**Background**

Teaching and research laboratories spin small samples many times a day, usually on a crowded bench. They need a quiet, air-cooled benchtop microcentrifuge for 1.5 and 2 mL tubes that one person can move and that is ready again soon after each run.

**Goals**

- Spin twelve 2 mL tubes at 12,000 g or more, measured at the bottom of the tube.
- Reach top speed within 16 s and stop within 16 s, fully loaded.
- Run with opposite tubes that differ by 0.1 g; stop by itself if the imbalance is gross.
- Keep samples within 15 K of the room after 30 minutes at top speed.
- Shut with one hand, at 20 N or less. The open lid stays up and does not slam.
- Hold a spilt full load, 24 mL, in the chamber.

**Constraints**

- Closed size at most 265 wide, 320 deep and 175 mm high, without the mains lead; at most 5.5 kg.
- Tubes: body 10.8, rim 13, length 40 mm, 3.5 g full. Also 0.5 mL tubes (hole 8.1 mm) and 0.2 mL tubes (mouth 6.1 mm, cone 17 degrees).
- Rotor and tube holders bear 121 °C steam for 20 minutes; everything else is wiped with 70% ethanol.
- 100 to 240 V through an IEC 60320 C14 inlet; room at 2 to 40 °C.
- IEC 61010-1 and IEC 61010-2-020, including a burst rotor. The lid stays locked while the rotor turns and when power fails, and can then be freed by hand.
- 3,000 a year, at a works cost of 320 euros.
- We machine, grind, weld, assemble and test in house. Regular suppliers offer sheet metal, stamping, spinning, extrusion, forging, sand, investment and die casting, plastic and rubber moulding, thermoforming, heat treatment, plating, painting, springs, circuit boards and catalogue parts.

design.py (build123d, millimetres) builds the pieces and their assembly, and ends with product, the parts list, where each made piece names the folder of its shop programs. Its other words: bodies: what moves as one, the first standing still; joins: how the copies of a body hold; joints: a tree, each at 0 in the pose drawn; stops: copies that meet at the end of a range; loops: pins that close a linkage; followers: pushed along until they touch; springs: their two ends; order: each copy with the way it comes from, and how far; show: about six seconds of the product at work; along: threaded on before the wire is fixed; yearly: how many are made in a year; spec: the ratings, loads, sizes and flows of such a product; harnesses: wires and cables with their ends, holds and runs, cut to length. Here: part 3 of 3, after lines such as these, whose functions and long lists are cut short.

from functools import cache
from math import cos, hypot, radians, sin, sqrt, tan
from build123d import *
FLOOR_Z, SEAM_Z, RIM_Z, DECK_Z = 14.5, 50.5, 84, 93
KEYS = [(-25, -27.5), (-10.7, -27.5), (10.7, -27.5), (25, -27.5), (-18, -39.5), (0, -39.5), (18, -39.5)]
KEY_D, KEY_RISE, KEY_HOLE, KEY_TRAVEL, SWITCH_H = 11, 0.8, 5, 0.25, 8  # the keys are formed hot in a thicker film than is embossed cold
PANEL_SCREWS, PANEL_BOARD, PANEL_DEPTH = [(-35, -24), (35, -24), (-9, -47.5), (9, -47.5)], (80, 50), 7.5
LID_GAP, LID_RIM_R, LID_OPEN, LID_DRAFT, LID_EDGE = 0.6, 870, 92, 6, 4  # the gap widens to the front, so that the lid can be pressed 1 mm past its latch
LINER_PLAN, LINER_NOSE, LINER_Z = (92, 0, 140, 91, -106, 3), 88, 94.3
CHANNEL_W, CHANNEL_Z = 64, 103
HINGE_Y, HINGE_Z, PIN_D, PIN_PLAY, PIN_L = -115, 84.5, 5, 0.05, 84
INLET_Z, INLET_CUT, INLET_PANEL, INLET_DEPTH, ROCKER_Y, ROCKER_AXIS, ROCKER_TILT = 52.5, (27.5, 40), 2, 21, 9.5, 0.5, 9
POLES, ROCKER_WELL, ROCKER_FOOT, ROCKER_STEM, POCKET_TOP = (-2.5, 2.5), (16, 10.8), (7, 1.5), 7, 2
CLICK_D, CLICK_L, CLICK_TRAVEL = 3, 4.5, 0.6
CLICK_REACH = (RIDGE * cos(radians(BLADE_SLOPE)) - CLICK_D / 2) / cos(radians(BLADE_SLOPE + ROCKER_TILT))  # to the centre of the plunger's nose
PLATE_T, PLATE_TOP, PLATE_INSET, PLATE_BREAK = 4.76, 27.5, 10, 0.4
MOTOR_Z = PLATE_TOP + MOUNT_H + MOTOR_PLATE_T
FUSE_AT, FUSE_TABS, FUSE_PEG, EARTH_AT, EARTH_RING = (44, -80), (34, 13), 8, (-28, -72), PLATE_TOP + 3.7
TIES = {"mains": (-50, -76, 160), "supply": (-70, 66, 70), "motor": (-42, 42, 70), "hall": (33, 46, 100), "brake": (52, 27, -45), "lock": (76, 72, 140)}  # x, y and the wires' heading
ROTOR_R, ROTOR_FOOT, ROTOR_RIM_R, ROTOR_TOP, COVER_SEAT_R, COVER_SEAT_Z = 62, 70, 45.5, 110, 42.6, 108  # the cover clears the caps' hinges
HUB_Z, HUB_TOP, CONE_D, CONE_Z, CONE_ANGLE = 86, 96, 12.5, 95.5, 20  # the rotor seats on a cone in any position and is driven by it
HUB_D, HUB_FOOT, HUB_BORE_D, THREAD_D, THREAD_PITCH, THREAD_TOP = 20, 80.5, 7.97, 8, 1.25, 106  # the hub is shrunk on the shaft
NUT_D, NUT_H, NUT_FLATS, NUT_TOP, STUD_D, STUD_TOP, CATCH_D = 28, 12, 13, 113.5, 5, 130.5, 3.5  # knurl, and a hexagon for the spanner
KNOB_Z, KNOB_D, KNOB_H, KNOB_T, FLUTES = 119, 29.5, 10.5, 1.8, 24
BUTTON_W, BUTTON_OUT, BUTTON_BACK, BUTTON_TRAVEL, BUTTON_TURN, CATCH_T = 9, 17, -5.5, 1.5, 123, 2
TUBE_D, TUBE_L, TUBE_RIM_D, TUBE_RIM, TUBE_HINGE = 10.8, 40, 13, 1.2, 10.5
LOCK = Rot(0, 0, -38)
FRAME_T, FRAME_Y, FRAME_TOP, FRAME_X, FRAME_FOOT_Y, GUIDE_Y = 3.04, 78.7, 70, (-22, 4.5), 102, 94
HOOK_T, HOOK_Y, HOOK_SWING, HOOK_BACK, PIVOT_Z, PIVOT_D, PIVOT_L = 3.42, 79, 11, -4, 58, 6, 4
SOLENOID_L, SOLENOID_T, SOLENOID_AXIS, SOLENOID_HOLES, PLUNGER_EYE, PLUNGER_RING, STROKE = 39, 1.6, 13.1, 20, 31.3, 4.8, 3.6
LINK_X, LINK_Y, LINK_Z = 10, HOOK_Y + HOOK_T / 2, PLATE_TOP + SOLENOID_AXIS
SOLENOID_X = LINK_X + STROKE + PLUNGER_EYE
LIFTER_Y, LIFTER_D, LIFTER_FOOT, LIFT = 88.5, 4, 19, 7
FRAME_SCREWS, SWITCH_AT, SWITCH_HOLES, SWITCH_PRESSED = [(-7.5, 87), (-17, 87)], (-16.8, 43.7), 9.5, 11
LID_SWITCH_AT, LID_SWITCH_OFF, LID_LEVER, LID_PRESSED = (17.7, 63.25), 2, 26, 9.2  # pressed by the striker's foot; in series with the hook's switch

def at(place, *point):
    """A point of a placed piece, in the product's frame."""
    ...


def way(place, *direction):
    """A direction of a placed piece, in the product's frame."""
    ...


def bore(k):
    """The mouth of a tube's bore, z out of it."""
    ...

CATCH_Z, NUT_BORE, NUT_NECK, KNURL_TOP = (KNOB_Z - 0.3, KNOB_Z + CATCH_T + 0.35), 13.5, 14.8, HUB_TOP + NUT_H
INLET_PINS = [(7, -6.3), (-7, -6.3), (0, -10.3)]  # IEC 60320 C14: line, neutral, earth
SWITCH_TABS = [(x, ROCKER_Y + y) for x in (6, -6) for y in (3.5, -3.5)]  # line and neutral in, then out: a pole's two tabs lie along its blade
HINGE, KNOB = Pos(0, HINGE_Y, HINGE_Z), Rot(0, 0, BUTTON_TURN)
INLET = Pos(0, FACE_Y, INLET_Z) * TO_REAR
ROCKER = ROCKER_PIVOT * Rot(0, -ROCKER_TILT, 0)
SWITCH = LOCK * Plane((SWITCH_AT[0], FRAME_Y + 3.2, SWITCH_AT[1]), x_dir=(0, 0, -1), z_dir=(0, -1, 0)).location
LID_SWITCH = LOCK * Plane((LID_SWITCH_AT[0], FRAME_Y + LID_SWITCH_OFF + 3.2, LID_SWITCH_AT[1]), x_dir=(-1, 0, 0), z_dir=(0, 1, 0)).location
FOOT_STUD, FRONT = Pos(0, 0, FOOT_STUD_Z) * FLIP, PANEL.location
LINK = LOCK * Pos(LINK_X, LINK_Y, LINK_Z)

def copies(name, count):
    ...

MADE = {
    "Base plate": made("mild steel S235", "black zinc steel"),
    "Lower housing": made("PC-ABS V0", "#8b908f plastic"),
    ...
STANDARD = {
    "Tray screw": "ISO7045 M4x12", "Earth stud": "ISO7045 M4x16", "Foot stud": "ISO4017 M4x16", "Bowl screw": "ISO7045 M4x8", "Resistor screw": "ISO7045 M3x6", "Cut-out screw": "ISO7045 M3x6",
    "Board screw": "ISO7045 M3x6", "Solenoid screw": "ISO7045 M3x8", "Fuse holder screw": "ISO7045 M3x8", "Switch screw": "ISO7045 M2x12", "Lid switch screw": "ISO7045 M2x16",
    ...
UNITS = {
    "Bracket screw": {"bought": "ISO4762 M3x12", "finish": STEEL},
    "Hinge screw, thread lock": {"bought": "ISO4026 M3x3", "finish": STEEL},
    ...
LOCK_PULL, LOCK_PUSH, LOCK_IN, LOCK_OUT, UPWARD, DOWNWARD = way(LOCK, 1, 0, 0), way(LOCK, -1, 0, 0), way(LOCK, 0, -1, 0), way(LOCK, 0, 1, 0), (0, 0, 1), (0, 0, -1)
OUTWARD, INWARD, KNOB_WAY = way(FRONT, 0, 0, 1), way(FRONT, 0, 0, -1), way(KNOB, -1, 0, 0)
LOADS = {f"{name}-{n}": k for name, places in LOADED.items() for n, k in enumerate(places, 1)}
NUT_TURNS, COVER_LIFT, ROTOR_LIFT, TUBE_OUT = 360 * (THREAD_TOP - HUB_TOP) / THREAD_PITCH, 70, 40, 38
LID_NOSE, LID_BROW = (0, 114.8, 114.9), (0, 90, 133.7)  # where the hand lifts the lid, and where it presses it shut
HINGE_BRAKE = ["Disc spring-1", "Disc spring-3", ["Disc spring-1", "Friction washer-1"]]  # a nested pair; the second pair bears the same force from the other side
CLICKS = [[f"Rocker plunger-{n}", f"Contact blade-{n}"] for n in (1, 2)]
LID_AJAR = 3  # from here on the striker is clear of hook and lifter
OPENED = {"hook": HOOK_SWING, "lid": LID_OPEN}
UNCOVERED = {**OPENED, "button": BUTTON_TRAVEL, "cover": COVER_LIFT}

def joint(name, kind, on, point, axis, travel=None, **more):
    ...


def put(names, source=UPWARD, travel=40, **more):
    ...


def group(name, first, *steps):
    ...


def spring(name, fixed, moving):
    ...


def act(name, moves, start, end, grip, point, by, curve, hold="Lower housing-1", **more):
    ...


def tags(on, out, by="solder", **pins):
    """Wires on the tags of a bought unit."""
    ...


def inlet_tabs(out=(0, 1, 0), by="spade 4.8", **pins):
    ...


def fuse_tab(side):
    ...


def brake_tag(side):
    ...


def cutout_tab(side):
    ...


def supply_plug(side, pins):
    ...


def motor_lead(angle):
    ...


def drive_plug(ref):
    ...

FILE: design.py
def tie(name, bundle):
    """A cable tie round a bundle of that diameter and its bridge in the base plate."""
    x, y, heading = TIES[name]
    return {"tie": {"tie": "Base plate-1", "at": (x, y, PLATE_TOP + bundle / 2), "along": way(Rot(0, 0, heading), 1, 0, 0)}}


def harness(name, ends, runs, wires, **more):
    return {"name": name, "after": "Bracket screw-1", "ends": ends, "runs": runs, "wires": wires, **more}


LIVE, NEUTRAL, COLOURS = "0.75 mm2 brown", "0.75 mm2 blue", ["yellow", "green", "blue", "black", "red"]
HARNESSES = [
    harness("Live in", {"inlet": inlet_tabs(L=INLET_PINS[0]), "fuse": fuse_tab(-1)}, [["inlet", 48, "fuse"]], [["L", "inlet.L", "fuse.L", LIVE, 1]]),
    harness("Live fused", {"fuse": fuse_tab(1), "switch": inlet_tabs(L=SWITCH_TABS[0])}, [["fuse", 78, "switch"]], [["L fused", "fuse.L", "switch.L", LIVE, 1]]),
    harness("Neutral in", {"inlet": inlet_tabs(N=INLET_PINS[1]), "switch": inlet_tabs(N=SWITCH_TABS[1])}, [["inlet", 32, "switch"]], [["N", "inlet.N", "switch.N", NEUTRAL, 1]]),
    harness("Mains", {"switch": inlet_tabs((-1, 0, 0), "flag 4.8", L=SWITCH_TABS[2], N=SWITCH_TABS[3]), "supply": supply_plug(-1, 3)}, [{"via": ["switch", 85, "tie", 75, "supply"], "cover": "sleeve"}],
            [["L switched", "switch.L", "supply.1", LIVE, 1], ["N switched", "switch.N", "supply.3", NEUTRAL, 1]], holds=tie("mains", 5)),
    harness("Earth", {"inlet": inlet_tabs(PE=INLET_PINS[2]), "stud": {"on": "Earth stud-1", "by": "ring M4", "at": (*EARTH_AT, EARTH_RING), "out": (1, 0, 0), "row": UPWARD}},
            [["inlet", 45, "stud"]], [["PE", "inlet.PE", "stud.1", "0.75 mm2 green-yellow"]]),
    harness("24 V", {"supply": supply_plug(1, 2), "board": drive_plug("J1")}, [["supply", 60, "tie", 60, "board"]],
            [["+24V", "supply.1", "board.1", "AWG20 red", 4], ["GND", "supply.2", "board.2", "AWG20 black", 4]], holds=tie("supply", 3.6)),
    harness("Motor", {"motor": motor_lead(160), "board": drive_plug("J2")}, [["motor", 60, "tie", 58, "board"]],
            [[phase, f"motor.{k}", f"board.{k}", f"AWG20 {COLOURS[k - 1]}", 4] for k, phase in enumerate("UVW", 1)], holds=tie("motor", 4)),
    harness("Hall", {"motor": motor_lead(25), "board": drive_plug("J3")}, [{"via": ["motor", 55, "tie", 105, "board"], "cover": "twisted"}],
            [[net, f"motor.{k}", f"board.{k}", f"AWG26 {COLOURS[k - 1]}", 0.02] for k, net in enumerate(["HALL3", "HALL2", "HALL1", "GND", "+12V"], 1)], holds=tie("hall", 3.6)),
    harness("Lock", {"board": drive_plug("J4"), "hook": tags("Lock switch-1", LOCK_PUSH, COM=at(SWITCH, -8, -9.3, 0), NO=at(SWITCH, 0.8, -9.3, 0)),
                     "lid": tags("Lid switch-1", LOCK_OUT, COM=at(LID_SWITCH, -8, -7.5, 1.6), NO=at(LID_SWITCH, 0.8, -7.5, 1.6)),
                     "coil": {"on": "Solenoid-1", "by": "lead", "at": at(LOCK, SOLENOID_X - 12, LINK_Y + 10.5, LINK_Z), "out": LOCK_OUT, "row": LOCK_PULL}},
            [["board", 22, "fork"], ["fork", 28, "hook"], ["fork", 65, "tie"], ["tie", 30, "coil"], ["tie", 40, "lid"]],
            [["+24V", "board.1", "coil.1", "AWG24 red", 0.5], ["COIL", "board.2", "coil.2", "AWG24 black", 0.5], ["+12V", "board.3", "hook.COM", "AWG24 orange", 0.05],
             ["HOOKED", "hook.NO", "lid.COM", "AWG24 yellow", 0.05], ["VGATE", "board.4", "lid.NO", "AWG24 white", 0.05]], holds=tie("lock", 3.6) | {"fork": {"at": (32, 102, 56), "along": LOCK_PULL}}),
    harness("Brake", {"board": drive_plug("J6"), "resistor": brake_tag(1), "cutout": cutout_tab(1)}, [["board", 92, "tie"], ["tie", 55, "resistor"], ["tie", 65, "cutout"]],
            [["+24V", "board.1", "cutout.T", "AWG22 red", 3], ["BRAKE", "board.2", "resistor.R", "AWG22 black", 3]], holds=tie("brake", 3)),
    harness("Brake link", {"cutout": cutout_tab(-1), "resistor": brake_tag(-1)}, [["cutout", 42, "resistor"]], [["+24V guarded", "cutout.T", "resistor.R", "AWG22 red", 3]]),
    harness("Panel", {"board": drive_plug("J5"), "panel": {"board": "Panel board-1", "ref": "J1"}}, [["board", 100, "panel"]],
            [[net, f"board.{k}", f"panel.{k}", f"AWG26 {COLOURS[-k]}", 0.03] for k, net in enumerate(["+3V3", "GND", "SDA", "SCL", "LID"], 1)]),
]

product = {
    "name": "Benchtop microcentrifuge, 12 x 2 mL, 14,500 rpm",
    "yearly": 3000,
    "pieces": {**{name: {"folder": name.lower().replace(" ", "_"), **piece} for name, piece in MADE.items()}, **{name: {"bought": size} for name, size in STANDARD.items()}, **UNITS},
    "bodies": {
        "frame": ["Base plate-1"],
        "spindle": ["Motor shaft-1", "Drive hub-1"],
        "rotor": ["Rotor-1"],
        "nut": ["Rotor nut-1"],
        "cover": ["Rotor cover-1", "Cover knob-1"],
        "button": ["Cover button-1"],
        **{copy.lower(): [copy] for copy in LOADS},
        "lid": ["Lid liner-1", "Lid shell-1", "Sight glass-1", "Lid magnet-1", *copies("Lid screw", 4), "Striker pin-1", "Hinge pin-1", "Collar-1", "Collar pin-1", "Hinge screw, thread lock-1", *copies("Disc spring", 4)],
        "hook": ["Lock hook-1"],
        "plunger": ["Solenoid plunger-1", "Link pin-1", "Hook spring-1"],
        "lifter": ["Lifter-1", "Lifter clip-1"],
        "lever": ["Switch lever-1"],
        "lid lever": ["Lid switch lever-1"],
        "rocker": ["Rocker-1", *copies("Rocker spring", 2)],
        **{f"click {n}": [f"Rocker plunger-{n}"] for n in (1, 2)},
        **{f"key {k + 1}": [f"Key button-{k + 1}"] for k in range(len(KEYS))},
    },
    "joins": [
        ["Mains inlet-1", "Rear bracket-1", "snap"],
        *[[copy, "Upper housing-1", "glue"] for copy in ("Display window-1", "Keypad-1", "Serial label-1", "Bowl gasket-1")],
        ["Light guide-1", "Panel board-1", "glue"],
        *[[foot, stud, "overmould"] for foot, stud in zip(copies("Suction foot", 4), copies("Foot stud", 4))],
        *[[copy, "Panel board-1", "solder"] for copy in ["Display-1", *copies("Key switch", len(KEYS))]],
        ["Drive hub-1", "Motor shaft-1", "press"],  # the hub is heated to 350 C and pushed home with the shaft's tail on an anvil, so that no force passes the bearings
        ["Link pin-1", "Solenoid plunger-1", "press"],
        ["Striker pin-1", "Lid liner-1", "press"],
        ["Collar pin-1", "Hinge pin-1", "press"],
        *[[copy, "Guard bowl-1", "weld"] for copy in ("Guard ring-1", "Splash collar-1")],
        ["Lid magnet-1", "Lid shell-1", "glue"],
        ["Cover knob-1", "Rotor cover-1", "weld"],  # ultrasonic; the ridge that melts is not drawn
    ],
    "joints": [
        joint("spindle", "hinge", "frame", (0, 0, MOTOR_Z), UPWARD),
        joint("lid", "hinge", "frame", (0, HINGE_Y, HINGE_Z), (1, 0, 0), LID_OPEN, holds_by=["Lock hook-1", "Striker pin-1"]),
        joint("hook", "hinge", "frame", at(LOCK, 0, LINK_Y, PIVOT_Z), LOCK_IN, HOOK_SWING),
        joint("plunger", "slide", "frame", at(LINK, 0, 0, 0), LOCK_PULL, STROKE),
        joint("lifter", "slide", "frame", at(LOCK, 0, LIFTER_Y, FRAME_TOP), UPWARD, LIFT),
        joint("lever", "hinge", "frame", at(SWITCH, -8.6, 7.6, 0), way(SWITCH, 0, 0, 1), SWITCH_PRESSED),
        joint("lid lever", "hinge", "frame", at(LID_SWITCH, -8.6, 7.6, 0), way(LID_SWITCH, 0, 0, 1), range=[-1.5, LID_PRESSED]),
        joint("rocker", "hinge", "frame", at(INLET, 0, ROCKER_Y, ROCKER_AXIS), way(INLET, 0, 1, 0), 2 * ROCKER_TILT, holds_by=CLICKS[0]),
        *[joint(f"click {n}", "slide", "rocker", at(ROCKER, 0, y, -ROCKER_STEM), way(ROCKER, 0, 0, 1), CLICK_TRAVEL) for n, y in enumerate(POLES, 1)],
        *[joint(f"key {k + 1}", "slide", "frame", at(FRONT, x, y, 0), INWARD, KEY_TRAVEL) for k, (x, y) in enumerate(KEYS)],
        joint("nut", "screw", "spindle", (0, 0, HUB_TOP), UPWARD, NUT_TURNS, pitch=THREAD_PITCH, comes_out=True, after=UNCOVERED),
        joint("rotor", "slide", "spindle", (0, 0, HUB_Z), UPWARD, ROTOR_LIFT, comes_out=True, after={**UNCOVERED, "nut": NUT_TURNS}, holds_by=["Rotor nut-1", "Rotor-1"]),
        # the cover can also turn on the stud, and the friction of rim and catch carries it round
        joint("cover", "slide", "nut", (0, 0, KNOB_Z), UPWARD, COVER_LIFT, comes_out=True, after={**OPENED, "button": BUTTON_TRAVEL}, holds_by=["Cover button-1", "Rotor nut-1"]),
        joint("button", "slide", "cover", at(KNOB, BUTTON_OUT, 0, KNOB_Z + 2), KNOB_WAY, BUTTON_TRAVEL, after=OPENED),
        *[joint(copy.lower(), "slide", "rotor", at(bore(k), 0, 0, 0), way(bore(k), 0, 0, 1), TUBE_OUT, comes_out=True, after=UNCOVERED) for copy, k in LOADS.items()],
    ],
    "stops": [
        {"joint": "lid", "at": LID_OPEN, "between": ["Lid liner-1", "Rear bracket-1"]},
        {"joint": "hook", "at": 0, "between": ["Lock hook-1", "Lock frame-1"]},
        *[{"joint": "rocker", "at": angle, "between": ["Rocker-1", "Mains inlet-1"]} for angle in (0, 2 * ROCKER_TILT)],
        {"joint": "lifter", "at": LIFT, "between": ["Lifter clip-1", "Lock frame-1"]},
        {"joint": "button", "at": 0, "between": ["Cover button-1", "Rotor nut-1"]},
        {"joint": "button", "at": BUTTON_TRAVEL, "between": ["Cover button-1", "Cover knob-1"]},
    ],
    "loops": [{"type": "slot", "between": ["hook", "plunger"], "at": at(LINK, 0, 0, 0), "axis": LOCK_OUT, "along": UPWARD}],
    "followers": [
        {"joint": "hook", "between": ["Lock hook-1", "Striker pin-1"], "toward": -1},  # the striker cams it aside on shutting; the solenoid pulls it only to open
        {"joint": "plunger", "between": ["Solenoid plunger-1", "Lock hook-1"], "toward": -1},
        {"joint": "lifter", "between": ["Lifter-1", "Lid liner-1"], "toward": 1},
        {"joint": "lever", "between": ["Switch lever-1", "Lock hook-1"], "toward": 1},
        {"joint": "lid lever", "between": ["Lid switch lever-1", "Lid liner-1"], "toward": 1},
        *[{"joint": f"click {n}", "between": pair, "toward": -1} for n, pair in enumerate(CLICKS, 1)],
    ],
    "springs": [spring("Lifter spring", "frame", "lifter"), spring("Hook spring", "plunger", "frame"), spring("Button spring", "cover", "button"),
                *[{"copy": f"Rocker spring-{n}", "from": ["rocker", at(ROCKER, 0, y, POCKET_TOP)], "to": [f"click {n}", at(ROCKER, 0, y, CLICK_L - CLICK_REACH)]} for n, y in enumerate(POLES, 1)]],
    "order": [
        {"put": ["Base plate-1"]},
        put(copies("Rubber mount", 3)),
        group("motor", ["Motor-1", "Motor shaft-1"], put("Drive hub-1"), put("Motor plate-1", DOWNWARD), put(copies("Motor screw, thread lock", 3), DOWNWARD)),
        put("@motor"), put(copies("Mount screw, thread lock", 3), travel=70),
        put(copies("Spacer", 8)), put(["Power supply-1", "Drive board-1"], travel=80), put(copies("Board screw", 8), travel=80),
        put("Fuse holder-1"), put(["Fuse holder screw-1", "Earth stud-1"], DOWNWARD), put("Earth washer-1"), put("Earth nut-1"),
        put(["Brake resistor-1", "Brake cut-out-1"]), put(copies("Resistor screw", 2) + copies("Cut-out screw", 2)),
        group("link", "Lock hook-1", put("Solenoid plunger-1", LOCK_PULL), put("Link pin-1", LOCK_OUT)),

        group("lock", "Lock frame-1", put("Hook shim-1", LOCK_OUT), put("@link", LOCK_OUT), put("Hook pivot-1", LOCK_OUT), put("Pivot nut, thread lock-1", LOCK_IN),
              put(["Lock switch-1", "Switch lever-1", *copies("Switch spacer", 2)], LOCK_OUT), put(["Lid switch-1", "Lid switch lever-1"], LOCK_OUT),
              put(copies("Switch screw", 2) + copies("Lid switch screw", 2), LOCK_OUT), put(copies("Switch nut, thread lock", 4), LOCK_IN),
              put("Lifter spring-1", LOCK_OUT), put("Lifter-1", travel=60), put("Lifter clip-1", LOCK_OUT)),
        put("@lock", travel=90), put(copies("Lock screw, thread lock", 2), DOWNWARD), put("Hook spring-1", LOCK_PULL, 70), put("Solenoid-1", LOCK_PULL, 60),
        group("bracket", "Rear bracket-1", put(["Mains inlet-1", "Rocker-1", *copies("Rocker spring", 2), *copies("Rocker plunger", 2), *copies("Contact blade", 2)], (0, -1, 0))),
        put("@bracket"), put(copies("Washer", 4), DOWNWARD), put(copies("Lock washer", 4), DOWNWARD), put(copies("Solenoid screw", 2) + copies("Bracket screw", 2) + copies("Sunk screw", 2), DOWNWARD),
        put("Earth washer-2"), put("Earth nut-2"),  # over the earth lead's ring
        put(copies("Bowl post", 3), travel=70), put(copies("Bowl washer", 3), travel=60), group("bowl", "Guard bowl-1", put(["Guard ring-1", "Splash collar-1"])), put("@bowl", travel=60), put(copies("Bowl screw", 3), travel=60),
        put("Lower housing-1", DOWNWARD, 80), put(copies("Tray screw", 3), DOWNWARD),
        *[group(f"foot {k}", f"Foot stud-{k}", put(f"Suction foot-{k}", DOWNWARD)) for k in range(1, 5)], *[put(f"@foot {k}", DOWNWARD) for k in range(1, 5)],
        group("panel", "Panel board-1", put("Light guide-1", OUTWARD), put("Display-1", OUTWARD), *[put([f"Key switch-{k + 1}", f"Key button-{k + 1}"], OUTWARD) for k in range(len(KEYS))]),
        group("top", "Upper housing-1", put(copies("Panel screw", 4), OUTWARD), put(copies("Panel standoff", 4), INWARD, 12), put("@panel", path=[way(FRONT, 0, 0, -4.8), (0, 0, -70)]),
              put(copies("Panel washer", 4), INWARD, 12), put(copies("Panel nut", 4), INWARD, 12), put("Display window-1", OUTWARD), put("Keypad-1", OUTWARD),
              put("Bowl gasket-1", DOWNWARD, 50), put("Serial label-1", (0, -1, 0))),
        put("@top", travel=70), put(copies("Housing screw", 4), DOWNWARD, 80),
        put("Rotor-1", travel=50), *[put(copy, way(bore(k), 0, 0, 1)) for copy, k in LOADS.items()], put("Rotor nut-1"),
        group("knob", "Cover knob-1", put("Cover button-1", DOWNWARD), put("Button spring-1", DOWNWARD)),
        group("cover", "Rotor cover-1", put("@knob")), put("@cover"),
        group("lid", "Lid liner-1", put("Striker pin-1", LOCK_OUT), put("Sight glass-1"), group("shell", "Lid shell-1", put("Lid magnet-1", path=[(0, 2, 0), (0, 0, -30)])), put("@shell", travel=70), put(copies("Lid screw", 4), DOWNWARD)),
        put("@lid", travel=80),
        put(["Collar-1", *copies("Friction washer", 2)], (0, -1, 0)), *[group(f"springs {k}", f"Disc spring-{k}", put(f"Disc spring-{k + 2}", (side, 0, 0))) for k, side in ((1, -1), (2, 1))],
        *[put(f"@springs {k}", (0, -1, 0)) for k in (1, 2)],  # a spreader opens the gap for the second pair
        put("Hinge pin-1", (1, 0, 0), 170), put(["Collar pin-1", "Hinge screw, thread lock-1"], (0, -1, 0)),
    ],
    "harnesses": HARNESSES,
    "show": [
        {"move": {"rocker": 2 * ROCKER_TILT}, "seconds": 0.3}, {"light": True, "seconds": 0.3},
        {"move": {"spindle": 1440}, "seconds": 1.5, "steady": True},
        {"move": {"hook": HOOK_SWING}, "seconds": 0.3}, {"move": {"hook": HOOK_SWING, "lid": LID_AJAR}, "seconds": 0.2}, {"move": {"hook": 0}, "seconds": 0.2}, {"move": {"lid": LID_OPEN}, "seconds": 1},
        {"move": {"button": BUTTON_TRAVEL}, "seconds": 0.2}, {"move": {"cover": COVER_LIFT}, "seconds": 0.6}, {"move": {"cover": 0}, "seconds": 0.6}, {"move": {"button": 0}, "seconds": 0.2},
        {"move": {"lid": LID_AJAR}, "seconds": 0.8}, {"move": {"lid": 0}, "seconds": 0.5},
    ],
    "spec": {
        "size": [284, 237, 154], "grams": 4900, "volts": 230, "rpm": 14500, "rcf": 14100, "range_c": [2, 40],
        "watts": 100,  # about 60 at top speed, and under 100 over any minute; the run-up of 13 s takes the supply's peak of 150 for 10 s
        "flows": [{"of": "air", "in": (10, 4, FLOOR_Z + 1), "out": (0, LINER_PLAN[4] + 2, CHANNEL_Z - 4), "bore": 3}],  # pumped by the rotor, past the motor and out under the lid's arch
        "mates": [["Rotor-1", "tube 1.5 hole"], ["Rotor-1", "tube 2 hole"], ["Large adapter-1", "tube 0.5 hole"], ["Small adapter-1", "tube 0.2 hole"]],
        "wetted": ["Rotor-1", "Rotor cover-1", "Large adapter-1", "Small adapter-1"], "meets": ["water", "ethanol"],  # by spills and cleaning; only the tubes touch the sample
        "acts": [
            act("switch on", "rocker", 0, 2 * ROCKER_TILT, "Rocker-1", at(INLET, 6, ROCKER_Y, 6), copies("Rocker spring", 2) + CLICKS, [[0, 2.8], [3, 2.9], [5, 2.8], [9, 0.8], [13, -1.1], [18, -1.2]]),
            # the finger presses the keypad's emboss, and that the button
            act("key press", "key 7", 0, KEY_TRAVEL, "Key button-7", at(FRONT, *KEYS[6], SWITCH_H - PANEL_DEPTH), ["the bought switch's dome and the keypad's emboss"], [[0, 0.7], [0.15, 3.4], [0.2, 3], [0.25, 4.2]]),
            act("lid lift", "lid", LID_AJAR, LID_OPEN, "Lid shell-1", LID_NOSE, HINGE_BRAKE, [[3, 7.2], [45, 6.1], [75, 4.8], [92, 4.1]], after={"hook": HOOK_SWING}),
            act("cover catch press", "button", 0, BUTTON_TRAVEL, "Cover button-1", at(KNOB, BUTTON_OUT, 0, KNOB_Z + 6), ["Button spring-1"], [[0, 3.1], [1.5, 4.6]]),
            act("cover lift", "cover", 0, COVER_LIFT, "Cover knob-1", at(KNOB, 0, KNOB_D / 2, KNOB_Z + 6), [], [[0, 0.2], [COVER_LIFT, 0.2]]),
            act("tube from hole", "tube-1", 0, TUBE_OUT, "Tube-1", at(bore(0), TUBE_HINGE, 0, TUBE_RIM), [], [[0, 0.05], [TUBE_OUT, 0.03]]),
            act("rotor fix", "nut", NUT_TURNS, 0, "Rotor nut-1", (0, NUT_D / 2, KNURL_TOP - 3), [["Rotor nut-1", "Rotor-1"]], [[NUT_TURNS, 5], [15, 10], [0, 2000]], "Rotor-1"),
            act("rotor lift", "rotor", 0, ROTOR_LIFT, "Rotor-1", (ROTOR_RIM_R, 0, ROTOR_TOP - 4), [], [[0, 5], [ROTOR_LIFT, 5]]),
            act("lid latch", "lid", LID_OPEN, 0, "Lid shell-1", LID_BROW, ["Lifter spring-1", "Hook spring-1", *HINGE_BRAKE], [[92, 6], [75, 5.2], [2.3, 2.7], [2.1, 13.8], [1, 17.5], [0.4, 16.3], [0.05, 13.2], [0, 16.7]]),
        ],
    },
}
